**Background**

Small bars, hotels and event caterers want mixed drinks of constant strength without a trained bartender. We will offer them a cocktail mixing robot for the counter: a guest picks a drink on a tablet, and the robot fills a glass from twelve bottles. We expect to sell 40 a year.

We are a small workshop with bench machines for printing, turning, routing and laser cutting. Local firms mould, cast, fold, weld, mill, anodise and assemble circuit boards for us.

**Goals**

- Pour any of twelve spirits or juices in 20 ml doses. A drink of four doses takes 60 s at most.
- Check by weight that a glass is there and that each dose has arrived.
- Let staff change a bottle, and wash whatever catches drips, without tools. A dose poured with no glass in place must not reach the works.

**Constraints**

- Bottles: 0.7 litre, up to 90 mm across and 200 to 300 mm high.
- Dosing: the bars' own verified 20 ml bar measures. Each hangs under its bottle and pours when its lever is pushed up 13 mm, with up to 40 N.
- Glass: 80 mm across the rim, 137 mm high; 0.8 kg on the tray at most.
- Tablet: 7-inch, 200 x 120 x 10 mm, in reach of the guest.
- Room on top for a 1.3-litre ice bucket, 125 mm across and 175 mm over its knobs.
- Counter space: 1,100 mm long and 400 mm deep, including the supply's plug. Height with bottles, also while one is changed: 900 mm.
- Mass without bottles: 25 kg, for two people to carry.
- Supply: external 12 V adapter; 60 W in use.
- Indoor use among spilt spirits and syrup; winter storage in a van down to -20 °C.
- Build cost: 1,200 euros, parts and labour.

**Design reasoning**

**Twelve bottles on one counter**

The bottles decide the layout. With 13 mm between bottles of 90, the pitch is 103. A single row of twelve would be 11 x 103 + 90 = 1,223 mm long, over the 1,100 allowed. A carousel needs a pitch circle of 103 / sin 15° = 398 mm, so 488 over the bottles, and the counter gives 400. Two rows of six fit. I stagger them by half a pitch, so the rear bottles show between the front ones.

Behind each bottle's axis I need 66 mm to the face of a beam and 20 for the beam itself. With 22 for the front of a rear measure, and 18 to draw it forward off its mount, the rows can't be closer than 126. I take 150. The end panels come out 344 deep and 440 high, on a frame 900 long. The left end stays free of bottles: the tablet leans there at 15°, the ice bucket stands behind it on the deck, and the finished glass waits below.

**One lift for twelve measures**

Twelve actuators of 40 N would mean twelve drives and their wiring, which the cost aim won't bear. So one lift travels with the glass. Lifting the glass against the lever, as a bartender does, needs no extra arm, but it sends 40 N plus 8 N of glass through the scale. A 3 kg load cell is rated for 29 N. I therefore give the lever its own pusher, on a tower behind the glass. Its force returns through the tower and the slide under it, never through the load cell.

The pin stands 27 mm behind the outlet and the tips of the tower's toes 34 behind it. The push tips the tower by only 40 N x 7 mm, and screws 16.5 behind the toe tips hold that with 17 N.

A self-locking screw would hold the valve open without current, but with 2 mm of lead, 42 mm in half a second asks 2,500 rpm. A servo with a 22 mm crank and a 105 mm link does it in 145°. The pin rises 24 mm to the lever and 13 more to open it. At first contact the pin rises 22.8 mm per radian, so 40 N needs 0.91 N m; holding open takes 0.61. The servo stalls at 3.2 N m, and I count a third of that, 1.05, as steady. The full stroke is 41.8 mm, which leaves 4.8 for whatever sags.

The price is leverage near the top: at 80° the steady torque could press with about 170 N. So each station gets its own end angle, taught where its measure is just open. The servo's current only serves to detect a stuck measure.

**Moving the glass**

The carriage runs 729 mm along the rows. Two round rods would have to stay parallel in a plastic frame, so I use one 12 mm rod at the rear with two housed ball bushes. At the front, ball bearings run on a flat rail.

The rod is my main compromise. Over 864 mm it gives F L³ / 48 E I, about 0.065 mm per newton. Some 25 N of weight bends it by 1.6 mm. A push at the rear row adds 33 N and 2.1 mm, 3.7 in all. A 16 mm rod would cut that to 1.2 but weigh 0.6 kg more and need larger bushes. I let the pusher's spare stroke cover the sag, and keep over 1 mm between carriage and floor at the worst place under a 40 N push. A measure that sticks may take up to 90 N, and that can set the carriage down on the floor. This is open: the current limit must fall as the crank rises, to stop the push short of that.

A NEMA 17 stepper drives a 10 mm belt through a 20-tooth pulley, 40 mm a turn. At 1 A it gives about 0.32 N m, or 50 N at the belt, of which I use 26 steadily. Speeding up 2.7 kg at 1 m/s² takes 2.7 N, plus friction. Magnets over home and every station correct the step count.

Across the rows, the slide runs on two 8 mm rods. Even with all 40 N on one rod at mid-span, it bends 0.24 mm. A servo arm would have to be 75 mm long for 150 mm of travel, and 1 N m would stall at 13 N. A pinion of 20 mm radius stalls at 50 N and gives 17 steadily. It needs 430°, so this servo turns continuously and two magnets mark the rows.

**Sheet, and what spirits do to it**

At 40 a year I can't pay for mould tools, and folded steel needs painting and many set-ups. Laser-cut acrylic comes off our own machine finished, nearly all of it in black. Panels and beams are 10 mm, walls, floor and deck 8, and most of the carriage 5. Tabs place the plates, and screws draw them up on nuts in T-slots, all cut in the same pass. Within a batch, cast sheet of 8 varies by some 0.35, so slots are 0.5 wider than its measured thickness.

Each beam is two plates, 59 mm high at the waist. Six full bottles, some 70 N, bend it about 0.6 mm; one plate would give twice that.

Acrylic crazes under spirits and creeps under tight screws. The pusher arm, right under the outlets, and the carriage's rear plate, which clamps rods and bushes, are therefore 5 mm aluminium, laser-cut and anodised. The belt clamp, the idler's yoke and the measure clamps are sintered nylon. The push pin and the idler's pin are turned stainless steel, the pivot bushes brass. The rods are hardened shaft steel, ordered in a stainless grade.

Acrylic also shrinks more than steel, by 0.05 mm per degree over the rod's length. From 20 to -20 °C that is 2.1 mm. The rod floats by 3.5, between a cap and a blind pocket in the left panel.

**Bottles, drips and wires**

Each measure's tongue sits in a clamp on an aluminium post, held from below by a thumb screw, and takes the push. A sprung arm in the post presses a pad on the bottle. It lifts 130 mm, and at the top it turns aside for a rear bottle.

The glass stands in a dish that lifts off the tray, where its four pegs place it. Its cone holds 26 ml, more than one dose. A sloping cover shields the belt.

One flat cable, 1.6 thick, feeds the carriage through a drag chain of 18 mm radius, just over the 11 thicknesses that it may bend to. Stepper, servos, bushes, load cell, chain and tablet are bought.

**Building and mending it**

The belt drive is built onto the rear wall first. The frame then goes together lying on its left panel, with the carriage inside, and the right panel closes it. The long rod goes in last through that panel, so it can come out again. A jack screw there sets the belt to 25 N. The main board comes off with its cover plate after four screws.

**Against the brief**

Whatever is still open holds up the release, two trials above all: changing a rear bottle by hand, and a dose without a glass.

- Twelve bottles, 90 across, 200 to 300 high: met; the holders take 199 to 330.
- 40 N over 13 mm: met by torque, 0.91 N m of 1.05 before friction, and the servo can give 3.2 for a moment. The stroke has 4.8 mm to spare for 3.7 of sag at the rod; what beam and tower give on top of that is to be tested.
- Four doses in 60 s: to be tested. Moves take about 14 s (7 along with the ramps, 3 across, 4 for the pusher), leaving 11 s for each dose to run out.
- Weighing: to be tested; 0.8 kg with tray and dish is well inside the 3 kg cell.
- Glass: met in height, 14 mm under the pusher arm. Just below its rim it has only 2.5 mm to a screw head on the tower, and its 52 mm foot can shift by 4 in the 60 mm ring. The ring must fit closer and still hold a dose.
- Tablet and ice bucket: met; the cradle holds the tablet's middle 48 mm behind the front edge, and 198 mm of deck beside the bottles take the bucket's 175.
- Counter space: met, about 910 long over switch and screw heads, and 344 deep with 56 left for the plug.
- Height: met with the bottles in place, 788 with a holder fully raised. To be tested while a rear bottle is changed. Over the bottles around it, even a 200 mm one, 343 long with its measure, would reach 636 + 343 = 979. So staff first take out the front bottles before it, and leave their holders raised and turned away from the gap. The rear bottle then rises by 142, until its measure clears the deck, and comes forward: a 300 mm one is at 736 + 142 = 878, with 22 to spare. Its measure, 66 wide, passes between the front posts, 103 - 16 = 87 apart. The bottle, 90 wide, passes over them, its shoulder at 637 and their tops at 620, and between the turned arms, 103 - 3 = 100 apart. Whether staff can keep within those 22 mm by hand has to be tried.
- 25 kg: about 20 by estimate; to be weighed.
- 12 V, 60 W: to be measured; the two fuses are rated for 4.5 A, 54 W, but pass more for a while.
- Bottle change without tools: met at the front, with thumb screw and sprung arm; the rear row waits for its trial.
- Washing without tools: met for the dish, which lifts off; floor and belt cover can only be wiped in place. The floor catches drips too: missed there until it gets a liner that lifts out, with room for it under the carriage. The dish is still acrylic and may craze, so I treat it as a cheap spare.
- Dose without a glass: to be tested, as 20 ml may splash. The dish holds 26 ml, so at rest the dose lies 1.7 mm under the rim. It would slop over if the carriage started: 1 m/s² raises it by 34 / 9.8 = 3.5 mm at the edge. After such a dose the controller therefore lowers the pusher and then holds all drives still. The tablet tells staff to switch the robot off before they reach in to mop out the dish, and it serves nobody meanwhile. Switched on again, it moves only once the scale reads an empty dish. None of this is in the model yet.
- -20 °C: the rod has the length, 2.1 mm of 3.5, but its holders' bores shrink by 0.028 of 0.03 play. Whether it still slides is to be tested with the whole frame.
- Spilt spirits and syrup: not shown. Slide, tower, crank and beams are loaded acrylic; they must be tested wet with spirits, and go to aluminium if they craze.
- 1,200 euros: not costed. The single lift, the untooled sheet and the hobby servos serve it.

Two weak spots remain. The carriage has no encoder, so a lost step shows only at the next magnet. The carriage board's two Hall plugs can be swapped, which spoils homing, so each lead gets a tag that names its plug.

design.py (build123d, millimetres) builds the pieces and their assembly, and ends with product, the parts list, where each made piece names the folder of its shop programs. Its other words: bodies: what moves as one, the first standing still; joins: how the copies of a body hold; joints: a tree, each at 0 in the pose drawn; stops: copies that meet at the end of a range; loops: pins that close a linkage; couples: gears, screws, belts and cables; followers: pushed along until they touch; springs: their two ends; cables: drawn only; order: each copy with the way it comes from, and how far; show: about six seconds of the product at work; carries: the load of its use; yearly: how many are made in a year; spec: the ratings, loads, sizes and flows of such a product; drives: what moves each axis; tools: tool points with their payload. Part 1 of 4:

FILE: design.py
"""A twelve-bottle cocktail robot in laser-cut black acrylic.

x runs from the rear to the front, y along the bottle rows from the home end, z up.
Sizes named _U (along y) and _V (along x) are measured from the axis of the glass, or of an outlet.
"""
import math
from collections import defaultdict

from build123d import *


# Sheet, holes and joints
THICK, SHEET, THIN, PAD_T = 10, 8, 5, 3  # set to the measured thickness of each batch of sheet
PLAY = 0.2  # of a tab along its slot
SHEET_PLAY = 0.5  # of a tab across its slot: cast sheet of 8 strays by 0.35
FREE_PLAY = 1  # along a slot, where the plate's own ends place it
CLEAR = {3: 3.4, 4: 4.5, 5: 5.5}
PITCH = {3: 0.5, 4: 0.7, 5: 0.8}
NUT = {3: (5.5, 2.4), 4: (7, 3.2)}  # ISO 4032: across flats, height
THIN_NUT_H, LOCK_COLLAR = 2, (6.6, 1.8)  # ISO 4035 M4; the nylon ring of ISO 10511 M4
BUTTON = {3: (5.7, 1.65, 2), 4: (7.6, 2.2, 2.5), 5: (9.5, 2.75, 3)}  # ISO 7380: head, height, key
CAP = {3: (5.5, 3, 2.5), 4: (7, 4, 3)}  # ISO 4762: head, height, key
WASHER, PLAIN_WASHER = (3.2, 9, 0.8), (3.2, 7, 0.5)  # ISO 7093 and ISO 7089, M3
T_SLOT = {3: (5, 12.5), 4: (10, 19)}  # from the plate's edge to the nut, and to the slot's end
TAB, TAB_LEAD = 22, 1
INSERT = (3, 4, 6)  # heat-set: thread, outside, length
SLEEVE_BORE, ROD_THREAD, THREAD_RUN_OUT, ROD_PLAY, ROD_CHAMFER = 4.1, 10, 3, 0.03, 0.4
PLUG_WAY = (15, 7.5)  # a slot that lets a lead through with its four-way plug on
PRINT_PLAY = 0.5  # between a sintered piece and what slides into it
UPRIGHT = (Align.CENTER, Align.CENTER, Align.MIN)
BOARD_T, BOARD_LIFT, BOARD_HOLE, BOARD_CORNER = 1.6, 4, 3.2, 2

# End panels
LENGTH, DEPTH, HEIGHT = 900, 344, 440
LEFT, RIGHT = THICK, LENGTH - THICK  # their inner faces
KNEE_Z, TOP_X, CORNER_R = 120, 240, 5
FOOT_W, FOOT_H = 37, 22
WINDOW_Z, WINDOW_R, STRUT_W = (109, 324), 40, 60
WINDOW_REAR_X = {"left": 79, "right": 70}

# Rear wall
REAR_X, REAR_Z = 5, 36
APRON_Z = 13  # reaches down behind the floor to carry the cable trough
REAR_FACE = REAR_X + SHEET
REAR_WINDOWS_Y, REAR_WINDOW_Z = ((180, 474), (516, 820)), (140, 353)
REAR_SCREWS_Z = {"left": (46, 105, 350, 408), "right": (60, 175, 290, 406)}
REAR_TABS_Z = {"left": (203, 261, 379), "right": (203, 261, 319, 379)}

# Floor, front wall and roller rail
FRONT_X, FRONT_Z = 324, (44, 119)
FRONT_SCREWS_Z, FRONT_TAB = (59, 107), (66, 100)
FRONT_STEP, NOTCH_Y, NOTCH_DEPTH = (34, 6), (38, 160), 11
RAIL_Z, RAIL_SCREW_Z, RAIL_SCREWS_Y = (56.5, 80.5), 63.5, (47, 248, 652, 853)
FLOOR_X, FLOOR_Z = (92, FRONT_X + SHEET), 31
FLOOR_SCREWS_X = [118.5 + 50 * k for k in range(5)]
FLOOR_TABS_X = [x + 25 for x in FLOOR_SCREWS_X[:-1]]
STRIP_W, STRIP_INSET = 18, 15
STRIPS_X = (FLOOR_X[0] + STRIP_W / 2, FLOOR_X[1] - STRIP_W / 2)
STRIP_SCREWS_Y = [135 + 90 * k for k in range(8)]

# Beams, deck and stations
DECK_Z = 427
BEAM_Z, BEAM_TAB, BEAM_SCREWS_Z = 351, (372, 404), (361, 415)
BEAM_WAIST_Z, BEAM_RAMP_Y = 368, (42, 72)
ROW_X = {"rear": 129, "front": 279}
ROW_GAP = ROW_X["front"] - ROW_X["rear"]
BOTTLE_PITCH, FIRST_FRONT_Y = 103, 305
FIRST_Y = {"rear": FIRST_FRONT_Y - BOTTLE_PITCH / 2, "front": FIRST_FRONT_Y}
STATIONS = [(ROW_X[row], FIRST_Y[row] + BOTTLE_PITCH * k) for row in ROW_X for k in range(6)]
BOTTLE_COLOURS = ["Orange", "Purple", "Blue", "Lime", "Orange", "Purple", "Blue", "Lime", "Orange", "Purple", "Blue", "Lime"]
BEAM_FACE_V = -66
BEAM_PLATES_X = [x + BEAM_FACE_V - THICK * k for x in ROW_X.values() for k in (2, 1)]
DECK_TABS_X = ((44, 65), (115, 145), (193, 214))
DECK_SCREWS_X, DECK_SCREWS_Y = [REAR_X + SHEET / 2] + [x + THICK / 2 for x in BEAM_PLATES_X[1::2]], (45, 435, 745)
BEAM_WAYS_Y, BEAM_WAY_Z, BEAM_WAY_D = {"rear": (118, 850), "front": (250, 850)}, 400, 16
DECK_OPENING, FINGER_W, FINGER_X = (80, 72, 144), 32, 277  # opening: length, width, middle
LAMP_V, LAMP_U, LAMP_SIZE, LAMP_SCREW_GAP = -33, BOTTLE_PITCH / 2, (62, 26), 54
UPLIGHT_AT, UPLIGHT_PITCH, UPLIGHT_WINDOW = (17, 10), 3.5, (18, 6)  # four lamps on each board's back shine through the deck at its bottle

# Belt shelves, electronics box and long rod
UPPER_Z, LOWER_Z, SHELF_X = 106, 81, 62
SHELF_SCREWS_Y = (190, 420, 650, 845)
SHELF_TABS_Y = [y - 30 for y in SHELF_SCREWS_Y]  # set the height of shelves and trough in the rear wall
UPPER_ENDS = {"left": ((39.5,), ((18, 32), (50, 70))), "right": ((22, 54), ((30, 46),))}  # screws, tabs
LOWER_ENDS = {"left": ((67.5,), ((18, 34), (44, 60))), "right": ((54,), ((22, 38),))}
LOWER_EAR, KEY_WAY = (76, 42), (11, 6)  # slots for the key of the stepper's screws
LOWER_WAIST_X, LOWER_WAIST_Y, LOWER_RAMP = 41, (130, 830), 15  # cut back behind belt clamp and bushes where the long rod dips
TROUGH_Z, TROUGH_X, TROUGH_Y = 19, 40, (80, 878)  # carries the drag chain
BOX_X, BOX_Y, BOX_Z = 66, 110, (UPPER_Z + SHEET, 340)
BOX_SCREWS_Z, BOX_TABS_Z, BOX_SIDE_SCREWS_Z = (127, 303), (156, 215, 273), (137, 234)
BOX_REAR_SCREWS_Z = (170, 300)
MAIN_AT, MAIN_SIZE, MAIN_HOLES = (45, 232), (60, 118), (50, 108)
INLET_X, INLET_Y, INLET_Z, INLET_SCREWS_Z = 16, 58, (300, 337), (310, 327)
SOCKET_AT, SOCKET_D = (44, 318.5), 12  # barrel socket 5.5 x 2.5, M12
SWITCH_AT, SWITCH_CUT = (55, 223), (13, 19.4)  # rocker switch 21 x 15
SWITCH_LAND, SWITCH_POCKET, SWITCH_POCKET_R = 2.5, (17, 27), 4  # the panel is thinned from inside for its catches
COVER_AT, COVER_W, COVER_TILT, COVER_TAB = (REAR_FACE + 0.5, 126), 48, 12, (12, 36)
# At mid-span the long rod gives 0.065 a newton: 1.6 under the weights, 3.7 while a rear measure is pushed with 40 N.
# Carriage and tower then clear floor and belt cover by over 1, and the pusher has 4.8 of stroke to spare for it
ROD_AT, ROD_D, ROD_END_PLAY, ROD_LEAD = (55, 59), 12, 0.25, 0.8
ROD_LENGTH = LENGTH - LEFT - 2 * ROD_END_PLAY
ROD_POCKET_D, ROD_POCKET_DEPTH = 14, 3  # inside the left end panel: takes the rod's end when the acrylic frame shrinks in the cold
ROD_WAY, ROD_CAP = ROD_D + 0.5, ((35, 74), (29, 68))  # the rod goes in last and comes out first, through the right end panel
ROD_HOLDER, ROD_HOLDER_SCREWS = ((33, 89), (27, 71)), ((41, 35), (68, 35), (82.5, 56.5))
BUFFER_AT, BUFFER = (101, 50), (20, 15.5, 10)  # met 5 mm before home and 2 mm past the last bottle

# Drag chain and its flat cable, four cores of 0.5 mm2 made for flexing, which bends over 11 times its thickness
CABLE_W, CABLE_T, CABLE_DROP_Y = 7, 1.6, 96
CLIP_REACH, CLIP_T, CLIP_WALL, CLIP_WAY = 9.5, 2.4, 1.2, CABLE_T + 0.1
WALL_CLIP_Z, TROUGH_CLIP_Y = 52, 436
CHAIN_X, CHAIN_SIZE, CHAIN_WAY, CHAIN_R, CHAIN_L = 29, (15, 10), (10, 7), 18, 450
CHAIN_FLOOR = (CHAIN_SIZE[1] - CHAIN_WAY[1]) / 2
CHAIN_Z = (TROUGH_Z + SHEET, TROUGH_Z + SHEET + 2 * CHAIN_R + CHAIN_SIZE[1])  # under its fixed run, over its moving run
CHAIN_FIXED_Y, CHAIN_MOVING_U, CHAIN_END_L, CHAIN_END_SCREWS = 476, 21, 18, (5, 13)  # the brackets' mouths, and their screws from there
CHAIN_ARM_U, CHAIN_ARM_SCREWS_Z, CHAIN_ARM_ROOT, CHAIN_PAD_W = (5, 14.5), (58, 74), 8, 12

# Carriage drive: NEMA 17 stepper, GT2 belt 10 wide
SHELF_GAP = UPPER_Z - LOWER_Z - SHEET
BELT_X, BELT_Z, BELT_W, BELT_PITCH, PULLEY_TEETH = 42, UPPER_Z - SHELF_GAP / 2, 10, 2, 20
STEPPER_Y, IDLER_Y, PULLEY_HUB = 50, 862, 10
IDLER_W, IDLER_BORE, IDLER_PIN_L = BELT_W + 3.2, 5, SHELF_GAP - 0.5
YOKE_W, YOKE_THROAT, YOKE_NUT, YOKE_L = 14, 9.5, 19.7, 23  # from the idler's axis; the yoke has 5 to go to the end panel
PULLEY_R = PULLEY_TEETH * BELT_PITCH / (2 * math.pi)
BELT_BACK, BELT_LAND, BELT_TOOTH = 0.38, 0.26, 0.7
STEPPER_SIDE, STEPPER_L, STEPPER_HOLES, STEPPER_PILOT, STEPPER_SHAFT = 42.3, 48, 31, 22, 5
MAGNET_D, MAGNET_H, MAGNET_X = 6, 3, 55  # south poles toward the sensors
HALL = (4, 3, 1.5)

# Carriage; its plates and rods lie behind the front wall
HOME_Y, GLASS_X = 91, ROW_X["front"]
TRAVEL = STATIONS[-1][1] - HOME_Y
MAGNETS_Y = [HOME_Y] + sorted(y for _, y in STATIONS)
LONG_BUSH = dict(shaft=ROD_D, height=15, width=42, length=36, top=28, wing=24, sleeve=21, holes=(30.5, 26), thread=5, deep=12)  # SC12UU
CROSS_BUSH = dict(shaft=8, height=11, width=34, length=58, top=22, wing=18, sleeve=15, holes=(24, 42), thread=4, deep=8)  # SC8LUU
LONG_BUSHES_U = (-24, 33)
CAR_REAR_X, CAR_FRONT_X, CAR_U = ROD_AT[0] + LONG_BUSH["height"], 303, (-66, 59)
CAR_REAR_FACE = CAR_REAR_X + THIN
CAR_REAR_Z, CAR_FRONT_Z, CAR_BASE_Z, CAR_SIDE_U = (37, 79), (42, 84), 44, 53
CAR_BASE_SCREWS_U, CAR_SIDE_SCREWS_Z, CAR_SIDE_SCREWS_X = (-57, 10.5), (56, 71), (130, 250)
CAR_TAB_X = sum(CAR_SIDE_SCREWS_X) / 2
CAR_CABLE_U, CAR_WAY_Z = -1, 55
CAR_CLIP_AT = (125, CAR_CABLE_U + CLIP_REACH)
CROSS_RODS_U, CROSS_ROD_Z, CROSS_ROD_L, SPIGOT = (0, -48), 69, CAR_FRONT_X - CAR_REAR_X + SHEET - 1, (6, THIN - 0.5)
ROLLER, ROLLER_RACE = (4, 13, 5), 7.2  # 624 bearing
ROLLER_SPACER = (6.5, FRONT_X - THICK - CAR_FRONT_X - SHEET)
ROLLERS_U, KEEPER_U, KEEPER_GAP, ROLLER_EAR = (-58, 40), -12, 0.5, 16  # two rollers carry; the third runs free under the rail, against lifting
ROLLERS = [(u, RAIL_Z[1] + ROLLER[1] / 2) for u in ROLLERS_U] + [(KEEPER_U, RAIL_Z[0] - KEEPER_GAP - ROLLER[1] / 2)]
CLAMP_X, CLAMP_Z, CLAMP_W, CLAMP_SCREW_GAP, CLAMP_LEAD_X = 44, (BELT_Z - 6.5, BELT_Z + 6.5), 25, 15, 66

# Cross slide, row drive and tray; rack, pinion and load cell lie under the tray
SLIDE_Z = CROSS_ROD_Z + CROSS_BUSH["height"]
SLIDE_TOP = SLIDE_Z + THIN
SLIDE_V, SLIDE_U, CROSS_BUSH_V = (-58, 22), (-66, 44), -8
SLIDE_STOP_V = CAR_REAR_FACE + 0.5 - ROW_X["rear"]  # meets the carriage's rear plate just past the rear row
SERVO = (40.4, 20, 26.7, 10)  # standard hobby servo: length, width, below and above the ears' underside
SERVO_AXIS, SERVO_EAR, SERVO_HOLES = 10.1, (54.5, 2.5), (49.5, 10)
SERVO_MID = SERVO_AXIS - SERVO[0] / 2
HORN_TOP, HORN_D, HORN_T, HORN_PCD = 16.6, 20, 2.5, 14  # 25-tooth disc horn
MODULE, PINION_TEETH, BACKLASH, PINION_U = 2, 20, 0.3, 28
PINION_R = MODULE * PINION_TEETH / 2
PINION_Z = SLIDE_Z - SERVO_EAR[1] + HORN_TOP
RACK_X, RACK_SCREWS_X = (112, 297), (125, 205, 285)
ROW_HALL_V, ROW_HALL_U = -44, 51
CELL, CELL_U, CELL_HOLES = (80, 12.7), -24, (20, 35)  # bar load cell, M5 at the fixed end, M4 at the free end
CELL_Z = SLIDE_TOP + PAD_T
CELL_FIXED_V, CELL_FREE_V = [-v for v in CELL_HOLES], CELL_HOLES
CELL_STOP_V, CELL_STOP_GAP = 14, 0.5  # a screw that is set to catch the cell just over its rated load
TRAY_Z = CELL_Z + CELL[1] + PAD_T
TRAY_W, TRAY_CORNER, TRAY_SINK = 80, 14, (8.4, 2.5)  # the heads of the load cell's screws lie in a slot
RING_BORE, RING_CONE, PEG_GAPS, PEG_HOLE = 60, 30, (40, 68), 6.2  # ring and floor make a dish of 26 ml that lifts off for washing
DISH_Z = TRAY_Z + THIN
GLASS_Z = DISH_Z + PAD_T
TRAY_LAMP_SIZE, TRAY_LAMP_V, TRAY_LAMP_SCREW_GAP = (52, 14), -7, 44
GLASS_H, GLASS_R, GLASS_BASE = 137, (27, 40), 22
SLIDE_CABLE_AT, SLIDE_LEAD_AT, TOWER_LEAD_AT = (-41, -38), (-43, 32), (-56, 110)
TOWER_CLIP_Z = 116

# Tower and pusher
TOWER_V, TOWER_U, TOWER_TOP = (-110, -41), (-62, 19), 281
TOWER_SIDES_U = (TOWER_U[0] + THIN / 2, TOWER_U[1] - THIN / 2)
TOWER_FRONT_V, TOWER_FOOT = -49, (-34, 100)
TOWER_RELIEF = (-63, 139)  # passes over the belt cover at the rear row
TOWER_FOOT_SCREW_V = TOWER_FRONT_V - 1.5  # its nut lies just behind the front plate, and the toe that takes the pusher's thrust stays solid
TOWER_FRONT_FEET_U = (-50, 0)
TOWER_FRONT_SCREWS_Z, TOWER_TAB_Z, TOWER_TOP_SCREWS_V = (120, 256), 188, (-92, -72)
TOWER_REAR_SCREWS_Z = {"left": (152, 240), "right": (218, 256)}
TOWER_GATE = ((-43, -8), 110)  # for the load cell and the cables
CAR_BOARD_AT, CAR_BOARD_SIZE, CAR_BOARD_HOLES = (-23, 190), (60, 104), (52, 96)
CRANK_AT, CRANK_R, CRANK_DOWN, CRANK_UP, LINK_L, WRIST_V = (-88, 166), 22, -55, 90, 105, -96
# Each station has its own end angle, taught at set-up where its measure is just open; the crank never runs on toward dead centre against an open one
CRANK_POUR = 58  # opens a measure where nothing gives. 40 N take 0.91 N m at the most, 0.6 to hold
CRANK_U = TOWER_U[1] + HORN_TOP
PIVOT_D, PIVOT_FLANGE, PIVOT_FLOAT, LINK_W, LINK_GAP = 6, 10, 0.6, 16, 2.5
LINK_U = CRANK_U + SHEET + LINK_GAP
JOURNAL_D, JOURNAL_L = PIVOT_D - 0.08, THIN + PIVOT_FLOAT
GUIDE_V, GUIDE_Z, GUIDE_PITCH, GUIDE_WEB = -60, (185, 280), 20, 3  # MGN9H profile rail
GUIDE_RAIL, GUIDE_BLOCK, GUIDE_HOLES, GUIDE_BLOCK_Z = (9, 6.5), (39.9, 20, 10), (16, 15), 212
GUIDE_SCREWS_Z = [sum(GUIDE_Z) / 2 + GUIDE_PITCH * (k - 2) for k in range(5)]
ARM_U, ARM_TIP = TOWER_U[1] + GUIDE_BLOCK[2], (-10, 281)
PUSH_AT, PUSH_D, PUSH_FLANGE, PUSH_L, PUSH_TIP = (-27, 272), 10, (14, 3), ARM_U + 10, 1

# Bar measure, 20 ml
OUTLET_Z, NOZZLE_TOP, CHAMBER_Z, HEAD_Z, BUNG_TOP = 310, 320, 356, 403, 458
MEASURE_V, MEASURE_W, BARREL_D, NOZZLE_D, SPINDLE_D = (-20, 17), 28, (24, 28), (17, 21), 8
BEZEL_D, BEZEL_Z, BEZEL_T, FACE_D, WINDOW_SIZE = 66, 379, 4, 57, (24, 42)
TONGUE, TONGUE_Z, TONGUE_LEAD = (18, 10, 10), 415, 1
NOTCH_Z, NOTCH_R, LEVER_W, VALVE_LIFT = 301, 8, 7, 13

# Bottle and its holder
BOTTLE_Z, BOTTLE_D, SHOULDER_Z, NECK_D, NECK_BORE, BOTTLE_WALL, PANEL_V = (436, 640), 90, 499, 25, 19, 2.5, 36
WAVES_Z, WAVE = (519, 554), (24, 4.5, 3)  # half its length, its rise, its width
DOTS_Z, DOT_PITCH, DOT_D = 608, 11, 3
POST, POST_WALL, POST_Z = 16, 1.5, (BEAM_WAIST_Z, 618)
POST_V = BEAM_FACE_V + POST / 2
POST_SCREWS_Z, POST_SPARE_Z, POST_ACCESS = (378, 395), (443, 465), 7.5
# The arm slides for bottles of 199 to 330
HOLDER_W, HOLDER_T, HOLDER_R, HOLDER_LIFT, HOLDER_END = 9, 3, 27, 130, 6
REAR_RISE = 160  # of a rear bottle before it comes forward: 142 clear the deck, and 164 bring one of 300 up to 900
PLUG_SIDE, PLUG_Z = POST - 2 * POST_WALL - PRINT_PLAY, (POST_Z[1] - 10, POST_Z[1] + 2)
PIN_D, STOP_PIN_AT, FOOT_PIN_Z, FOOT_PIN_L = 2, (-4.9, 613), 426, 10
TAIL_W, TAIL_Z = 4.5, (FOOT_PIN_Z - 4, PLUG_Z[1] - HOLDER_LIFT + 0.5)
ARM_FOOT_Z, ARM_SLEEVE_D = (FOOT_PIN_Z - 4, FOOT_PIN_Z + 4, PLUG_Z[0] - HOLDER_LIFT), 9.4  # its head, the spring's seat, its stop
SPRING_D, SPRING_WIRE, SPRING_COILS, SPRING_FREE = 12, 0.9, 37, 228
SPRING_L = PLUG_Z[0] - ARM_FOOT_Z[1]
PAD_D, PAD_H, PAD_R, PAD_NECK, PAD_LAND, PAD_RIM = 42, 13, 11, (12, 3), 5, 1
HOLDER_Z = BOTTLE_Z[1] + PAD_H
GRIP_Z, GRIP_W, GRIP_ROOT, THUMB_V, THUMB_L, THUMB_NUT_Z = (403, 423), 24, 4, -32, 10, 406.5
GRIP_FLARE, GRIP_FLARE_ANGLE = 2, 30

# Tablet, cradle and ice bucket
TABLET, TABLET_AT, TABLET_TILT, SCREEN = (200, 120, 10), (296, 119, 426), 15, (160, 92)
RIBS_Y, RIB_DEPTH, HOOK, HOOK_LIP, TABLET_PLAY = (62, 146), 28, 7, 3, 1
FOAM, FOAM_GAP, FOAM_PITCH = (SHEET, 15, 3), 2.1, 70  # pads, squeezed by 30 %, hold the tablet against the hooks and against a swipe
CHARGE_UP = 25  # its charging socket, above the USB socket
END_STOP_Y = TABLET_AT[1] + TABLET[0] / 2
BRACKETS_Y = [y + SHEET for y in RIBS_Y] + [END_STOP_Y - SHEET]
CRADLE_BOLTS, BRACKET_Z, BRACKET_SCREWS_Z = ((259, 431), (249, 413), (269, 405)), (372, 425), (383, 412)
BUCKET_AT, BUCKET_H, BUCKET_R, BUCKET_WALL, KNOB_Z = (115, 112), 117, (48, 62, 47), 0.8, 88
TONGS_L, TONGS_W, TONGS_GAPE, TONGS_BOW, TONGS_LEAN = 182, 14, 14, 10, 33

# Plugs on the boards, in each board's own coordinates
MAIN_PLUGS = {"supply": (-8, 52), "charge": (-18, 46.5), "tablet": (-24, 36), "rear row": (-24, 21), "front row": (-24, 6), "carriage": (-24, -12), "stepper": (-24, -36)}
CAR_EDGE_PLUGS = {"supply": 15, "cell": 1, "lights": -11.5}  # their mouths face the lower edge
CAR_PLUGS = {"row servo": (-22, -30), "row hall": (-10.5, -30), "pusher servo": (2.5, -30), "carriage hall": (16, -30)}
LAMP_PLUG_AT, TRAY_PLUG_AT = -5, -13
PLUG_H, LOW_PLUG_H, EDGE_PLUG_H, TRAY_PLUG_H = 9.8, 8, 3, 4.4  # where the wires leave, above the board
LOW_PLUGS = ("tablet", "rear row", "front row", "row hall", "carriage hall")  # JST PH

# Cables
WIRE_D, TWO_CORE_D, FOUR_CORE_D, CELL_LEAD_D, HALL_LEAD_D = 1.8, 2.5, 3, 2, 1.5
SERVO_CORES, LIGHT_CORES = (1.1, ("orange", "red", "brown")), (0.9, ("red", "green", "blue", "black"))
BEND, RISER_V = 3.2, -61.5


# Features of the cut plates

def block(xs, ys, mode=Mode.ADD, radius=0):
    """A rectangle from edge to edge."""
    with Locations((sum(xs) / 2, sum(ys) / 2)):
        size = abs(xs[1] - xs[0]), abs(ys[1] - ys[0])
        RectangleRounded(*size, radius, mode=mode) if radius else Rectangle(*size, mode=mode)


def about(middle, width):
    return middle - width / 2, middle + width / 2


def grid(middle, gaps):
    return [(a, b) for a in about(middle[0], gaps[0]) for b in about(middle[1], gaps[1])]


def holes(points, d):
    with Locations(*points):
        Circle(d / 2, mode=Mode.SUBTRACT)


def tab(xs, ys, tip):
    """A tab with a lead-in on both corners that lie toward tip."""
    with BuildSketch(mode=Mode.PRIVATE) as outline:
        block(xs, ys)
        chamfer(outline.vertices().group_by(Axis((0, 0, 0), (*tip, 0)))[-1], TAB_LEAD)
    add(outline.sketch)


def mortise(xs, ys, end_play=PLAY):
    """The slot that takes a tab of these sizes, the lesser of which is the sheet's thickness."""
    width, height = xs[1] - xs[0], ys[1] - ys[0]
    play_x, play_y = (end_play, SHEET_PLAY) if width > height else (SHEET_PLAY, end_play)
    block(about(sum(xs) / 2, width + play_x), about(sum(ys) / 2, height + play_y), Mode.SUBTRACT)


def t_slots(points, heading, m):
    """A screw's channel with a pocket for its nut, from each point of an edge inward."""
    (flats, high), (to_nut, to_end) = NUT[m], T_SLOT[m]
    with Locations(*[Location(p, heading) for p in points]):
        block((0, to_end), about(0, CLEAR[m]), Mode.SUBTRACT)
        block((to_nut, to_nut + high + 0.3), about(0, flats + 0.3), Mode.SUBTRACT)


def round_corners(sketch, radii):
    """Rounds the corners that lie nearest to the given points."""
    for corner, radius in radii.items():
        fillet(sketch.vertices().sort_by_distance((*corner, 0))[0], radius)


def rounded_outline(*corners):
    """A face through corners (x, y, radius)."""
    with BuildSketch(mode=Mode.PRIVATE) as outline:
        Polygon(*[c[:2] for c in corners], align=None)
        round_corners(outline, {c[:2]: c[2] for c in corners if c[2]})
    return outline.sketch


def plug_way(at, heading=90):
    with Locations(Location(at, heading)):
        SlotOverall(*PLUG_WAY, mode=Mode.SUBTRACT)


def tapped_end(m):
    """A blind thread in the lower end of a turned piece."""
    Cylinder(m / 2, ROD_THREAD, align=UPRIGHT, mode=Mode.SUBTRACT)
    Cylinder((m - PITCH[m]) / 2, ROD_THREAD + THREAD_RUN_OUT, align=UPRIGHT, mode=Mode.SUBTRACT)


def servo_ears():
    return grid((SERVO_MID, 0), SERVO_HOLES)


def servo_seat():
    """The window and four bolt holes for a standard servo, about its shaft."""
    block(about(SERVO_MID, SERVO[0] + 0.5), about(0, SERVO[1] + 0.5), Mode.SUBTRACT)
    holes(servo_ears(), CLEAR[4])


HORN_SCREWS = [(HORN_PCD / 2 * a, HORN_PCD / 2 * b) for a, b in ((1, 0), (0, 1), (-1, 0), (0, -1))]
END_TABS = {"left": (0, LEFT), "right": (RIGHT, LENGTH)}
END_FACE, OUTWARD = {"left": LEFT, "right": RIGHT}, {"left": -1, "right": 1}


# Frame

def slope_x(z):
    return DEPTH - (DEPTH - TOP_X) * (z - KNEE_Z) / (HEIGHT - KNEE_Z)


def end_joints(side):
    """Where the screws of an end panel meet a T-slot, by the plate that they hold."""
    joints = {
        "rear wall": [(REAR_X + SHEET / 2, z) for z in REAR_SCREWS_Z[side]],
        "floor": [(x, FLOOR_Z + SHEET / 2) for x in FLOOR_SCREWS_X],
        "front wall": [(FRONT_X + SHEET / 2, z) for z in FRONT_SCREWS_Z],
        "upper shelf": [(x, UPPER_Z + SHEET / 2) for x in UPPER_ENDS[side][0]],
        "lower shelf": [(x, LOWER_Z + SHEET / 2) for x in LOWER_ENDS[side][0]],
        "beam backs": [(x + THICK / 2, z) for x in BEAM_PLATES_X[::2] for z in BEAM_SCREWS_Z],
        "beam faces": [(x + THICK / 2, z) for x in BEAM_PLATES_X[1::2] for z in BEAM_SCREWS_Z]}
    if side == "left":
        joints["box"] = [(BOX_X + SHEET / 2, z) for z in BOX_SCREWS_Z]
        joints["inlet"] = [(INLET_X + SHEET / 2, z) for z in INLET_SCREWS_Z]
    return joints


def cover_mortise():
    with Locations(Location(COVER_AT, -COVER_TILT)):
        mortise(COVER_TAB, (0, SHEET))


def make_end_panel(side):
    rear, (low, high) = WINDOW_REAR_X[side], WINDOW_Z
    with BuildPart() as panel:
        with BuildSketch():
            add(rounded_outline((0, 0, 1), (DEPTH, 0, 1), (DEPTH, KNEE_Z, 20), (TOP_X, HEIGHT, CORNER_R), (0, HEIGHT, CORNER_R)))
            block((FOOT_W, DEPTH - FOOT_W), (-FOOT_H - 1, FOOT_H), Mode.SUBTRACT, FOOT_H)
            add(rounded_outline((rear, low, WINDOW_R), (slope_x(low) - STRUT_W, low, WINDOW_R), (slope_x(high) - STRUT_W, high, WINDOW_R), (rear, high, WINDOW_R)), mode=Mode.SUBTRACT)
            for z in REAR_TABS_Z[side]:
                mortise((REAR_X, REAR_FACE), about(z, TAB))
            for x in FLOOR_TABS_X:
                mortise(about(x, TAB), (FLOOR_Z, FLOOR_Z + SHEET))
            for x in BEAM_PLATES_X[::2]:
                mortise((x, x + 2 * THICK), BEAM_TAB)
            for z, tabs in ((DECK_Z, DECK_TABS_X), (UPPER_Z, UPPER_ENDS[side][1]), (LOWER_Z, LOWER_ENDS[side][1])):
                for xs in tabs:
                    mortise(xs, (z, z + SHEET))
            mortise((FRONT_X, FRONT_X + SHEET), FRONT_TAB)
            if side == "left":
                for z in BOX_TABS_Z:
                    mortise((BOX_X, BOX_X + SHEET), about(z, TAB))
                block(about(SWITCH_AT[0], SWITCH_CUT[0]), about(SWITCH_AT[1], SWITCH_CUT[1]), Mode.SUBTRACT)
            else:
                cover_mortise()
                holes([ROD_AT], ROD_WAY)
                holes([(BELT_X, BELT_Z)], CLEAR[4])
            holes(sum(end_joints(side).values(), list(ROD_HOLDER_SCREWS)), CLEAR[4])
        extrude(amount=THICK)
        if side == "left":
            with BuildSketch(), Locations(SWITCH_AT):
                RectangleRounded(*SWITCH_POCKET, SWITCH_POCKET_R)
            extrude(amount=THICK - SWITCH_LAND, mode=Mode.SUBTRACT)
            with Locations(ROD_AT):
                Cylinder(ROD_POCKET_D / 2, ROD_POCKET_DEPTH, align=UPRIGHT, mode=Mode.SUBTRACT)
    return panel.part


def make_rear_wall():
    with BuildPart() as wall:
        with BuildSketch():
            block((LEFT, RIGHT), (REAR_Z, DECK_Z))
            block(TROUGH_Y, (APRON_Z, UPPER_Z), radius=CORNER_R)
            for side, heading in (("left", 0), ("right", 180)):
                for z in REAR_TABS_Z[side]:
                    tab(END_TABS[side], about(z, TAB), (OUTWARD[side], 0))
                t_slots([(END_FACE[side], z) for z in REAR_SCREWS_Z[side]], heading, 4)
            t_slots([(y, DECK_Z) for y in DECK_SCREWS_Y], -90, 4)
            for ys in REAR_WINDOWS_Y:
                block(ys, REAR_WINDOW_Z, Mode.SUBTRACT, WINDOW_R)
            holes([(y, z + SHEET / 2) for y in SHELF_SCREWS_Y for z in (UPPER_Z, LOWER_Z)] + [(BOX_Y + SHEET / 2, z) for z in BOX_REAR_SCREWS_Z], CLEAR[4])
            holes([(y, TROUGH_Z + SHEET / 2) for y in SHELF_SCREWS_Y], CLEAR[3])
            for y in SHELF_TABS_Y:
                for z in (UPPER_Z, LOWER_Z, TROUGH_Z):
                    mortise(about(y, TAB), (z, z + SHEET), FREE_PLAY)
            holes([(CABLE_DROP_Y + CLIP_REACH, WALL_CLIP_Z)], 4)
            holes([SOCKET_AT], SOCKET_D + 5)  # for the supply's plug
        extrude(amount=SHEET)
    return wall.part


def make_front_wall():
    (low, high), (step_l, step_h) = FRONT_Z, FRONT_STEP
    with BuildPart() as wall:
        with BuildSketch() as sketch:
            block((LEFT, RIGHT), (low + step_h, high))
            block((LEFT + step_l, RIGHT - step_l), (low, high))
            notch = [(NOTCH_Y[0], high), (NOTCH_Y[0] + NOTCH_DEPTH, high - NOTCH_DEPTH), (NOTCH_Y[1] - 2 * NOTCH_DEPTH, high - NOTCH_DEPTH), (NOTCH_Y[1], high)]
            Polygon(*notch, align=None, mode=Mode.SUBTRACT)  # for the hand that takes the glass
            round_corners(sketch, dict.fromkeys(notch, 10))
            for side, heading in (("left", 0), ("right", 180)):
                tab(END_TABS[side], FRONT_TAB, (OUTWARD[side], 0))
                t_slots([(END_FACE[side], z) for z in FRONT_SCREWS_Z], heading, 4)
            holes([(y, RAIL_SCREW_Z) for y in RAIL_SCREWS_Y], CLEAR[4])
        extrude(amount=SHEET)
    return wall.part


def make_roller_rail():
    with BuildPart() as rail:
        with BuildSketch():
            block((LEFT + STRIP_INSET, RIGHT - STRIP_INSET), RAIL_Z, radius=2)
            holes([(y, RAIL_SCREW_Z) for y in RAIL_SCREWS_Y], 4)
        extrude(amount=THICK)
    return rail.part


def make_floor():
    with BuildPart() as floor:
        with BuildSketch():
            block(FLOOR_X, (LEFT, RIGHT))
            for side, heading in (("left", 90), ("right", -90)):
                for x in FLOOR_TABS_X:
                    tab(about(x, TAB), END_TABS[side], (0, OUTWARD[side]))
                t_slots([(x, END_FACE[side]) for x in FLOOR_SCREWS_X], heading, 4)
            holes([(STRIPS_X[0], y) for y in STRIP_SCREWS_Y], 4)  # tapped: the carriage passes close above
            holes([(STRIPS_X[1], y) for y in STRIP_SCREWS_Y], CLEAR[4])
        extrude(amount=SHEET)
    return floor.part


def make_floor_strip():
    with BuildPart() as strip:
        with BuildSketch():
            block(about(0, STRIP_W), (LEFT + STRIP_INSET, RIGHT - STRIP_INSET), radius=2)
            holes([(0, y) for y in STRIP_SCREWS_Y], CLEAR[4])
        extrude(amount=SHEET)
    return strip.part


def make_beam_plate(row):
    with BuildPart() as plate:
        with BuildSketch():
            block((LEFT, RIGHT), (BEAM_Z, DECK_Z))
            low, high = BEAM_RAMP_Y
            Polygon((low, BEAM_Z), (LENGTH - low, BEAM_Z), (LENGTH - high, BEAM_WAIST_Z), (high, BEAM_WAIST_Z), align=None, mode=Mode.SUBTRACT)
            for side, heading in (("left", 0), ("right", 180)):
                tab(END_TABS[side], BEAM_TAB, (OUTWARD[side], 0))
                t_slots([(END_FACE[side], z) for z in BEAM_SCREWS_Z], heading, 4)
            t_slots([(y, DECK_Z) for y in DECK_SCREWS_Y], -90, 4)
            holes([(y, z) for x, y in STATIONS if x == ROW_X[row] for z in (*POST_SCREWS_Z, TONGUE_Z)], CLEAR[4])
            if row == "front":
                holes([(y + SHEET / 2, z) for y in BRACKETS_Y for z in BRACKET_SCREWS_Z], CLEAR[4])
            holes([(y, BEAM_WAY_Z) for y in BEAM_WAYS_Y[row]], BEAM_WAY_D)
        extrude(amount=THICK)
    return plate.part


def lamp_screws(x, y):
    return [(a, y + LAMP_U) for a in about(x + LAMP_V, LAMP_SCREW_GAP)]


def make_deck():
    with BuildPart() as deck:
        with BuildSketch():
            block((REAR_X, TOP_X), (LEFT, RIGHT))
            for xs in DECK_TABS_X:
                for side, ys in END_TABS.items():
                    tab(xs, ys, (0, OUTWARD[side]))
            for x, y in STATIONS:
                if x == ROW_X["front"]:
                    block((TOP_X - FINGER_W / 2, FINGER_X), about(y + LAMP_U, FINGER_W), radius=6)
                else:
                    block(about(DECK_OPENING[2], DECK_OPENING[0]), about(y, DECK_OPENING[1]), Mode.SUBTRACT, 8)
            for x, y in STATIONS:
                block(about(x + POST_V, POST + 2 * PLAY), about(y, POST + 2 * PLAY), Mode.SUBTRACT)
                holes(lamp_screws(x, y), 3)
                block(about(x + LAMP_V + UPLIGHT_AT[0], UPLIGHT_WINDOW[0]), (y, y + LAMP_U - UPLIGHT_AT[1] + UPLIGHT_WINDOW[1] / 2), Mode.SUBTRACT, 2)
            holes([(x, y) for x in DECK_SCREWS_X for y in DECK_SCREWS_Y], CLEAR[4])
        extrude(amount=SHEET)
    return deck.part


def rear_wall_joints(m):
    t_slots([(REAR_FACE, y) for y in SHELF_SCREWS_Y], 0, m)
    for y in SHELF_TABS_Y:
        tab((REAR_X, REAR_FACE), about(y, TAB), (-1, 0))


def shelf_outline(ends):
    """What both belt shelves share: tabs, T-slots and the cable's way."""
    block((REAR_FACE, SHELF_X), (LEFT, RIGHT))
    for side, heading in (("left", 90), ("right", -90)):
        for xs in ends[side][1]:
            tab(xs, END_TABS[side], (0, OUTWARD[side]))
        t_slots([(x, END_FACE[side]) for x in ends[side][0]], heading, 4)
    rear_wall_joints(4)
    block(about(REAR_FACE, 2 * PLUG_WAY[1]), about(CABLE_DROP_Y, PLUG_WAY[0]), Mode.SUBTRACT, 2)


def stepper_screws():
    return grid((BELT_X, STEPPER_Y), (STEPPER_HOLES, STEPPER_HOLES))


def make_upper_shelf():
    with BuildPart() as shelf:
        with BuildSketch():
            block((REAR_FACE, BOX_X + SHEET), (LEFT, BOX_Y + SHEET))
            shelf_outline(UPPER_ENDS)
            holes([(BELT_X, STEPPER_Y)], STEPPER_PILOT + PLAY)  # NEMA 17 face
            holes(stepper_screws(), CLEAR[3])
            holes([(MAGNET_X, y) for y in MAGNETS_Y], MAGNET_D + PLAY)
        extrude(amount=SHEET)
    return shelf.part


def make_lower_shelf():
    near, far = LOWER_WAIST_Y
    with BuildPart() as shelf:
        with BuildSketch():
            block((REAR_FACE, LOWER_EAR[0]), (LEFT, LOWER_EAR[1]))
            shelf_outline(LOWER_ENDS)
            with Locations(*[(x + KEY_WAY[1] / 2, y) for x, y in stepper_screws()]):
                SlotOverall(*KEY_WAY, mode=Mode.SUBTRACT)
            Polygon((SHELF_X, near - LOWER_RAMP), (SHELF_X, far + LOWER_RAMP), (LOWER_WAIST_X, far), (LOWER_WAIST_X, near), align=None, mode=Mode.SUBTRACT)
        extrude(amount=SHEET)
    return shelf.part


def chain_end_screws(mouth):
    return [(CHAIN_X, mouth - back) for back in CHAIN_END_SCREWS]


def make_cable_trough():
    with BuildPart() as trough:
        with BuildSketch():
            block((REAR_FACE, TROUGH_X), TROUGH_Y)
            rear_wall_joints(3)
            holes(chain_end_screws(CHAIN_FIXED_Y), 3)
            holes([(CHAIN_X - CLIP_REACH, TROUGH_CLIP_Y)], 4)
        extrude(amount=SHEET)
    return trough.part


def make_belt_cover():
    with BuildPart() as cover:
        with BuildSketch():
            block((0, COVER_W), (BOX_Y + SHEET, RIGHT))
            tab(COVER_TAB, (BOX_Y, BOX_Y + SHEET), (0, -1))
            tab(COVER_TAB, END_TABS["right"], (0, 1))
        extrude(amount=SHEET)
    return cover.part


def make_box_front():
    """Comes off with the main board on it, after four screws."""
    with BuildPart() as plate:
        with BuildSketch():
            block((LEFT, BOX_Y + SHEET), BOX_Z)
            for z in BOX_TABS_Z:
                tab(END_TABS["left"], about(z, TAB), (-1, 0))
            t_slots([(LEFT, z) for z in BOX_SCREWS_Z], 0, 4)
            holes([(BOX_Y + SHEET / 2, z) for z in BOX_SIDE_SCREWS_Z], CLEAR[4])
            holes(grid(MAIN_AT, MAIN_HOLES), CLEAR[3])
        extrude(amount=SHEET)
    return plate.part


def make_box_side():
    with BuildPart() as plate:
        with BuildSketch():
            block((REAR_FACE, BOX_X), BOX_Z)
            t_slots([(REAR_FACE, z) for z in BOX_REAR_SCREWS_Z], 0, 4)
            t_slots([(BOX_X, z) for z in BOX_SIDE_SCREWS_Z], 180, 4)
            cover_mortise()
        extrude(amount=SHEET)
    return plate.part


def make_inlet_plate():
    with BuildPart() as plate:
        with BuildSketch():
            block((LEFT, INLET_Y), INLET_Z)
            t_slots([(LEFT, z) for z in INLET_SCREWS_Z], 0, 4)
            holes([SOCKET_AT], SOCKET_D + PLAY)
        extrude(amount=SHEET)
    return plate.part


def make_rod_holder():
    with BuildPart() as holder:
        with BuildSketch():
            block(*ROD_HOLDER, radius=5)
            holes([ROD_AT], ROD_D + ROD_PLAY)
            holes(ROD_HOLDER_SCREWS, 4)
        extrude(amount=SHEET)
        chamfer(holder.edges().filter_by(GeomType.CIRCLE).group_by(Axis.Z)[0].sort_by(SortBy.RADIUS)[-1], ROD_LEAD)
    return holder.part


def make_rod_cap():
    with BuildPart() as cap:
        with BuildSketch():
            block(*ROD_CAP, radius=5)
            holes(ROD_HOLDER_SCREWS[:2], CLEAR[4])
        extrude(amount=PAD_T)
    return cap.part


def make_long_rod():
    with BuildPart() as rod:
        Cylinder(ROD_D / 2, ROD_LENGTH, align=UPRIGHT)
        chamfer(rod.edges().filter_by(GeomType.CIRCLE), ROD_LEAD)
    return rod.part


def make_idler_yoke():
    """Slides between the shelves, which shut its pin in; the jack screw draws it toward the end panel by a lock nut."""
    half, (flats, high) = (SHELF_GAP - PRINT_PLAY) / 2, NUT[4]
    with BuildPart() as yoke:
        with BuildSketch():
            Circle(YOKE_W / 2)
            block(about(0, YOKE_W), (0, YOKE_L))
            holes([(0, 0)], IDLER_BORE + PLAY)
        extrude(amount=half, both=True)
        Box(YOKE_W, 2 * YOKE_THROAT, IDLER_W + PLAY, mode=Mode.SUBTRACT)
        with BuildSketch(Plane.XZ.offset(-YOKE_NUT)):
            RegularPolygon((flats + PRINT_PLAY) / 2, 6, major_radius=False, rotation=30)
            block(about(0, flats + PRINT_PLAY), (0, half))
        extrude(amount=high + LOCK_COLLAR[1] + PRINT_PLAY, mode=Mode.SUBTRACT)
        with Locations(Plane((0, YOKE_L, 0), z_dir=(0, 1, 0))):
            Hole(CLEAR[4] / 2, YOKE_L - YOKE_THROAT)
    return yoke.part


def make_idler_pin():
    with BuildPart() as pin:
        Cylinder(IDLER_BORE / 2, IDLER_PIN_L, align=UPRIGHT)
        chamfer(pin.edges().group_by(Axis.Z)[-1], PLAY)
    return pin.part


# Tablet cradle

def on_tablet(up, out):
    """x and z of a point that lies so far up the tablet's face from its middle, and so far out of it."""
    s, c = math.sin(math.radians(TABLET_TILT)), math.cos(math.radians(TABLET_TILT))
    return TABLET_AT[0] - up * s + out * c, TABLET_AT[2] + up * c + out * s


def make_cradle_bracket():
    beam, (low, high) = GLASS_X + BEAM_FACE_V, BRACKET_Z
    top, _, nose = CRADLE_BOLTS
    with BuildPart() as bracket:
        with BuildSketch():
            add(rounded_outline((beam, low, 0), (TOP_X, low, 10), (nose[0] + 11, nose[1] - 8, 6), (top[0] + 8, top[1] + 9, 6), (top[0] - 9, top[1] + 9, 6), (TOP_X + 3, high, 2), (beam, high, 0)))
            t_slots([(beam, z) for z in BRACKET_SCREWS_Z], 0, 4)
            holes(CRADLE_BOLTS, CLEAR[4])
        extrude(amount=SHEET)
    return bracket.part


def make_cradle_rib(end_stop=False):
    """The ribs hook over the tablet's long edges; the end stop overlaps its right-hand corners."""
    half, back = TABLET[1] / 2 + HOOK, -TABLET[2]
    with BuildPart() as rib:
        with BuildSketch():
            add(rounded_outline((*on_tablet(-half, HOOK_LIP), 2.5), (*on_tablet(half, HOOK_LIP), 2.5), (*on_tablet(half, -RIB_DEPTH), 16), (*on_tablet(30, -RIB_DEPTH), 8), (TOP_X + 2, DECK_Z, 10), (TOP_X + 2, DECK_Z - 26, 10), (*on_tablet(-42, -RIB_DEPTH), 8), (*on_tablet(-half, -RIB_DEPTH), 16)))
            with Locations(Location(on_tablet(0, 0), TABLET_TILT)):
                if end_stop:
                    block((back, HOOK), about(0, TABLET[1] - 4 * HOOK), Mode.SUBTRACT)  # the tablet's plugs pass here
                else:
                    block((back - FOAM_GAP, 0), (-TABLET[1] / 2, TABLET[1] / 2 + TABLET_PLAY), Mode.SUBTRACT)
                    block((back, HOOK), about(0, TABLET[1] - 2 * HOOK_LIP), Mode.SUBTRACT)
            holes(CRADLE_BOLTS, CLEAR[4])
        extrude(amount=SHEET)
    return rib.part


# Carriage

def long_bush_screws():
    return [p for u in LONG_BUSHES_U for p in grid((u, ROD_AT[1]), LONG_BUSH["holes"][::-1])]


def carriage_end_screws():
    return [(u, CAR_BASE_Z + THIN / 2) for u in CAR_BASE_SCREWS_U], [(CAR_SIDE_U + THIN / 2, z) for z in CAR_SIDE_SCREWS_Z]


def chain_arm_screws():
    return [(sum(CHAIN_ARM_U) / 2, z) for z in CHAIN_ARM_SCREWS_Z]


def clamp_screws():
    return [(u, BELT_Z) for u in about(0, CLAMP_SCREW_GAP)]


def make_carriage_rear():
    """Aluminium: the shoulders of the cross rods and the screws of the bushes are drawn up tight on it."""
    with BuildPart() as plate:
        with BuildSketch():
            block(CAR_U, CAR_REAR_Z, radius=2)
            block(about(0, CLAMP_W), (CAR_REAR_Z[0], CLAMP_Z[1]), radius=2)
            holes(long_bush_screws(), CLEAR[5])
            holes([(u, CROSS_ROD_Z) for u in CROSS_RODS_U], SPIGOT[0] + ROD_PLAY)
            holes(sum(carriage_end_screws(), clamp_screws() + chain_arm_screws()), CLEAR[3])
            plug_way((CAR_CABLE_U, CAR_WAY_Z))
        extrude(amount=THIN)
    return plate.part


def make_chain_arm():
    """Reaches back over the long rod, between the bushes, and carries the chain's moving end."""
    root, top, low = CAR_REAR_X - CHAIN_ARM_ROOT, CAR_REAR_Z[1], CHAIN_ARM_SCREWS_Z[0] - 5
    over_rod, (tip, heel) = ROD_AT[1] + ROD_D / 2 + 2, about(CHAIN_X, CHAIN_PAD_W)
    with BuildPart() as arm:
        with BuildSketch(Plane.XZ.offset(-CHAIN_ARM_U[1])):
            add(rounded_outline((CAR_REAR_X, low, 0), (CAR_REAR_X, top, 0), (tip, top, 0), (tip, CHAIN_Z[1], 0), (heel + 3, CHAIN_Z[1], 0), (heel + 11, over_rod, 4), (root, over_rod, 4), (root, low, 2)))
        extrude(amount=CHAIN_ARM_U[1] - CHAIN_ARM_U[0])
        with BuildSketch(Plane.XY.offset(CHAIN_Z[1])):
            block((tip, heel), (CHAIN_MOVING_U - CHAIN_END_L, CHAIN_MOVING_U), radius=1)
        extrude(amount=top - CHAIN_Z[1])
        with Locations(*[(*p, top) for p in chain_end_screws(CHAIN_MOVING_U)]):
            Hole(INSERT[1] / 2, INSERT[2])
        with Locations(*[Plane((CAR_REAR_X, *p), z_dir=(1, 0, 0)) for p in chain_arm_screws()]):
            CounterBoreHole(CLEAR[3] / 2, INSERT[1] / 2, INSERT[2], ROD_THREAD)
    return arm.part


def make_carriage_front():
    with BuildPart() as plate:
        with BuildSketch():
            block(CAR_U, CAR_FRONT_Z, radius=2)
            for u, z in ROLLERS[:2]:
                block(about(u, ROLLER_EAR), (CROSS_ROD_Z, z + ROLLER_EAR / 2), radius=5)
            holes([(u, CROSS_ROD_Z) for u in CROSS_RODS_U], CROSS_BUSH["shaft"] + ROD_PLAY)
            holes(sum(carriage_end_screws(), []), CLEAR[3])
            holes(ROLLERS, ROLLER[0])
        extrude(amount=SHEET)
    return plate.part


def make_carriage_base():
    rear = CAR_REAR_FACE
    with BuildPart() as plate:
        with BuildSketch():
            block((rear, CAR_FRONT_X), (CAR_U[0], CAR_SIDE_U))
            for u in LONG_BUSHES_U:
                block((rear, rear + 4), about(u, LONG_BUSH["length"] + 1), Mode.SUBTRACT)  # round the heads of the bushes' screws
            block((CAR_FRONT_X - 2, CAR_FRONT_X), about(KEEPER_U, 6), Mode.SUBTRACT)  # round the tip of the lower roller's screw
            block(about(CAR_TAB_X, TAB), (0, CAR_SIDE_U + THIN))
            t_slots([(rear, u) for u in CAR_BASE_SCREWS_U], 0, 3)
            t_slots([(CAR_FRONT_X, u) for u in CAR_BASE_SCREWS_U], 180, 3)
            t_slots([(x, CAR_SIDE_U) for x in CAR_SIDE_SCREWS_X], -90, 3)
            holes([CAR_CLIP_AT], 4)
        extrude(amount=THIN)
    return plate.part


def row_magnets():
    return [(x + ROW_HALL_V, SLIDE_Z + THIN / 2) for x in ROW_X.values()]

def make_carriage_side():
    rear = CAR_REAR_FACE
    with BuildPart() as plate:
        with BuildSketch():
            block((rear, CAR_FRONT_X), (CAR_BASE_Z, PINION_Z))
            block((CAR_SIDE_SCREWS_X[0] - 8, CAR_FRONT_X), (CAR_BASE_Z - 1, PINION_Z))  # the rear end is higher, as it dips most over the floor
            mortise(about(CAR_TAB_X, TAB), (CAR_FRONT_Z[0], CAR_BASE_Z + THIN), FREE_PLAY)
            t_slots([(rear, z) for z in CAR_SIDE_SCREWS_Z], 0, 3)
            t_slots([(CAR_FRONT_X, z) for z in CAR_SIDE_SCREWS_Z], 180, 3)
            t_slots([(x, PINION_Z) for x in RACK_SCREWS_X], -90, 3)
            holes([(x, CAR_BASE_Z + THIN / 2) for x in CAR_SIDE_SCREWS_X], CLEAR[3])
            holes(row_magnets(), MAGNET_D + PLAY)
        extrude(amount=THIN)
    return plate.part


def make_rack():
    """Module 2, 20 degrees; a gap lies opposite the pinion's shaft at the front row."""
    pitch_u, step, flank = PINION_U + PINION_R, math.pi * MODULE, math.tan(math.radians(20))
    half, tip, root = step / 4 + BACKLASH / 4, -MODULE, 1.25 * MODULE
    with BuildPart() as rack:
        with BuildSketch():
            block(RACK_X, (pitch_u + tip, CAR_U[1]))
            with Locations(*[(GLASS_X - step * k, pitch_u) for k in range(-2, round(ROW_GAP / step) + 3)]):
                Polygon((-half + tip * flank, tip), (half - tip * flank, tip), (half - root * flank, root), (-half + root * flank, root), align=None, mode=Mode.SUBTRACT)
            holes([(x, CAR_SIDE_U + THIN / 2) for x in RACK_SCREWS_X], CLEAR[3])
        extrude(amount=THIN)
    return rack.part


def make_pinion():
    """Module 2, 20 teeth, 20 degrees; each flank is one arc through three points of the involute."""
    angle = math.radians(20)
    base, root, tip = PINION_R * math.cos(angle), PINION_R - 1.25 * MODULE, PINION_R + MODULE

    def flank(r, side):
        roll = math.acos(base / max(r, base))
        turn = (math.pi * MODULE - BACKLASH) / (4 * PINION_R) + math.tan(angle) - angle - math.tan(roll) + roll
        return r * math.cos(turn), side * r * math.sin(turn)

    with BuildSketch() as tooth:
        with BuildLine():
            for side in (1, -1):
                Line(flank(root - 1, side), flank(base, side))
                ThreePointArc(flank(base, side), flank(PINION_R + 0.3, side), flank(tip, side))
            Line(flank(tip, 1), flank(tip, -1))
            Line(flank(root - 1, 1), flank(root - 1, -1))
        make_face()
    with BuildPart() as pinion:
        with BuildSketch():
            Circle(root)
            with PolarLocations(0, PINION_TEETH):
                add(tooth.sketch)
            holes([(0, 0)], 6)
            holes(HORN_SCREWS, CLEAR[3])
        extrude(amount=THIN)
    return pinion.part


def make_cross_rod():
    """A screw in the spigot draws its shoulder against the carriage's rear plate."""
    with BuildPart() as rod:
        with Locations((0, 0, SPIGOT[1])):
            Cylinder(CROSS_BUSH["shaft"] / 2, CROSS_ROD_L - SPIGOT[1], align=UPRIGHT)
        chamfer(rod.edges().filter_by(GeomType.CIRCLE), ROD_CHAMFER)
        Cylinder(SPIGOT[0] / 2, SPIGOT[1], align=UPRIGHT)
        chamfer(rod.edges().group_by(Axis.Z)[0], ROD_CHAMFER)
        tapped_end(3)
    return rod.part


def make_roller_spacer():
    with BuildPart() as spacer:
        Cylinder(ROLLER_SPACER[0] / 2, ROLLER_SPACER[1], align=UPRIGHT)
        Hole(SLEEVE_BORE / 2)
    return spacer.part


def make_belt_clamp():
    """Both ends of the belt are pressed into the toothed slot; the carriage's Hall sensor lies in the pocket on top.
    For a new belt, clamp and idler yoke are unscrewed and drawn out to the front."""
    run, (low, high) = BELT_X + PULLEY_R, CLAMP_Z
    floor = BELT_Z - BELT_W / 2 - 0.1
    with BuildPart() as clamp:
        with BuildSketch(Plane.XY.offset(low)):
            block((CLAMP_X, CAR_REAR_X), about(0, CLAMP_W), radius=1)
        extrude(amount=high - low)
        with BuildSketch(Plane.XY.offset(floor)):
            block((run - BELT_LAND - 0.02, run + BELT_BACK + PLAY), about(0, CLAMP_W))
            for k in range(-6, 7):
                block((run - BELT_LAND - BELT_TOOTH - 0.05, run), about(BELT_PITCH * k, 1.3))
        extrude(amount=high - floor, mode=Mode.SUBTRACT)
        with BuildSketch(Plane.XY.offset(high)):
            block(about(MAGNET_X, HALL[1] + 0.1), about(0, HALL[0] + 0.1))
            block((MAGNET_X, CAR_REAR_X), about(0, 2.5))
        extrude(amount=-HALL[2], mode=Mode.SUBTRACT)
        with BuildSketch(Plane.XY.offset(high)):
            block((CLAMP_LEAD_X - 6, CAR_REAR_X), about(0, 2.5))  # its lead runs down here
        extrude(amount=low - high, mode=Mode.SUBTRACT)
        with Locations(*[Plane((CAR_REAR_X, *p), z_dir=(1, 0, 0)) for p in clamp_screws()]):
            CounterBoreHole(CLEAR[3] / 2, INSERT[1] / 2, INSERT[2], ROD_THREAD)
    return clamp.part


# Cross slide, tray and tower

def cross_bush_screws():
    return [p for u in CROSS_RODS_U for p in grid((CROSS_BUSH_V, u), CROSS_BUSH["holes"][::-1])]


def tower_feet():
    return [(TOWER_FOOT_SCREW_V, u) for u in TOWER_SIDES_U], [(TOWER_FRONT_V + THIN / 2, u) for u in TOWER_FRONT_FEET_U]


def make_slide_plate():
    with BuildPart() as plate:
        with BuildSketch():
            block(SLIDE_V, SLIDE_U, radius=2)
            block((SLIDE_V[0] - 2, SLIDE_STOP_V), about(0, CLAMP_W + 2), Mode.SUBTRACT, 1)
            block(about(ROW_HALL_V, 10), (0, ROW_HALL_U))
            block(about(ROW_HALL_V, HALL[0] + 0.1), (ROW_HALL_U - HALL[2], ROW_HALL_U), Mode.SUBTRACT)
            with Locations((0, PINION_U)):
                servo_seat()
            holes(cross_bush_screws(), CLEAR[4])
            holes(sum(tower_feet(), [(CELL_STOP_V, CELL_U)]), CLEAR[3])
            holes([(v, CELL_U) for v in CELL_FIXED_V], CLEAR[5])
            holes([(v, 0) for v in about(TRAY_LAMP_V, TRAY_LAMP_SCREW_GAP)], 3)
            plug_way(SLIDE_CABLE_AT)
            plug_way(SLIDE_LEAD_AT)
        extrude(amount=THIN)
    return plate.part


def make_cell_pad():
    gap = CELL_HOLES[1] - CELL_HOLES[0]
    with BuildPart() as pad:
        with BuildSketch():
            RectangleRounded(gap + 10, CELL[1], 2)
            holes([(v, 0) for v in about(0, gap)], CLEAR[5])
        extrude(amount=PAD_T)
    return pad.part


def dish_pegs():
    return grid((0, 0), PEG_GAPS)


def make_tray():
    width, depth = TRAY_SINK
    with BuildPart() as tray:
        with BuildSketch():
            RectangleRounded(TRAY_W, TRAY_W, TRAY_CORNER)
            holes(dish_pegs(), PEG_HOLE)
            holes([(v, CELL_U) for v in CELL_FREE_V], CLEAR[4])
        extrude(amount=THIN)
        with BuildSketch(Plane.XY.offset(THIN)):
            SlotCenterPoint((TRAY_W / 2, CELL_U), (CELL_FREE_V[0], CELL_U), width)
        extrude(amount=-depth, mode=Mode.SUBTRACT)
    return tray.part


def make_dish_floor():
    with BuildPart() as floor:
        with BuildSketch():
            RectangleRounded(TRAY_W, TRAY_W, TRAY_CORNER)
            holes(dish_pegs(), CLEAR[3])
        extrude(amount=PAD_T)
    return floor.part


def make_tray_ring():
    """Its cone leads the glass to the middle; the heads of its four screws, under the floor, are the dish's pegs."""
    with BuildPart() as ring:
        with BuildSketch():
            RectangleRounded(TRAY_W, TRAY_W, TRAY_CORNER)
            holes(dish_pegs(), 3)
        extrude(amount=SHEET)
        Cone(RING_BORE / 2, RING_BORE / 2 + SHEET * math.tan(math.radians(RING_CONE)), SHEET, align=UPRIGHT, mode=Mode.SUBTRACT)
    return ring.part
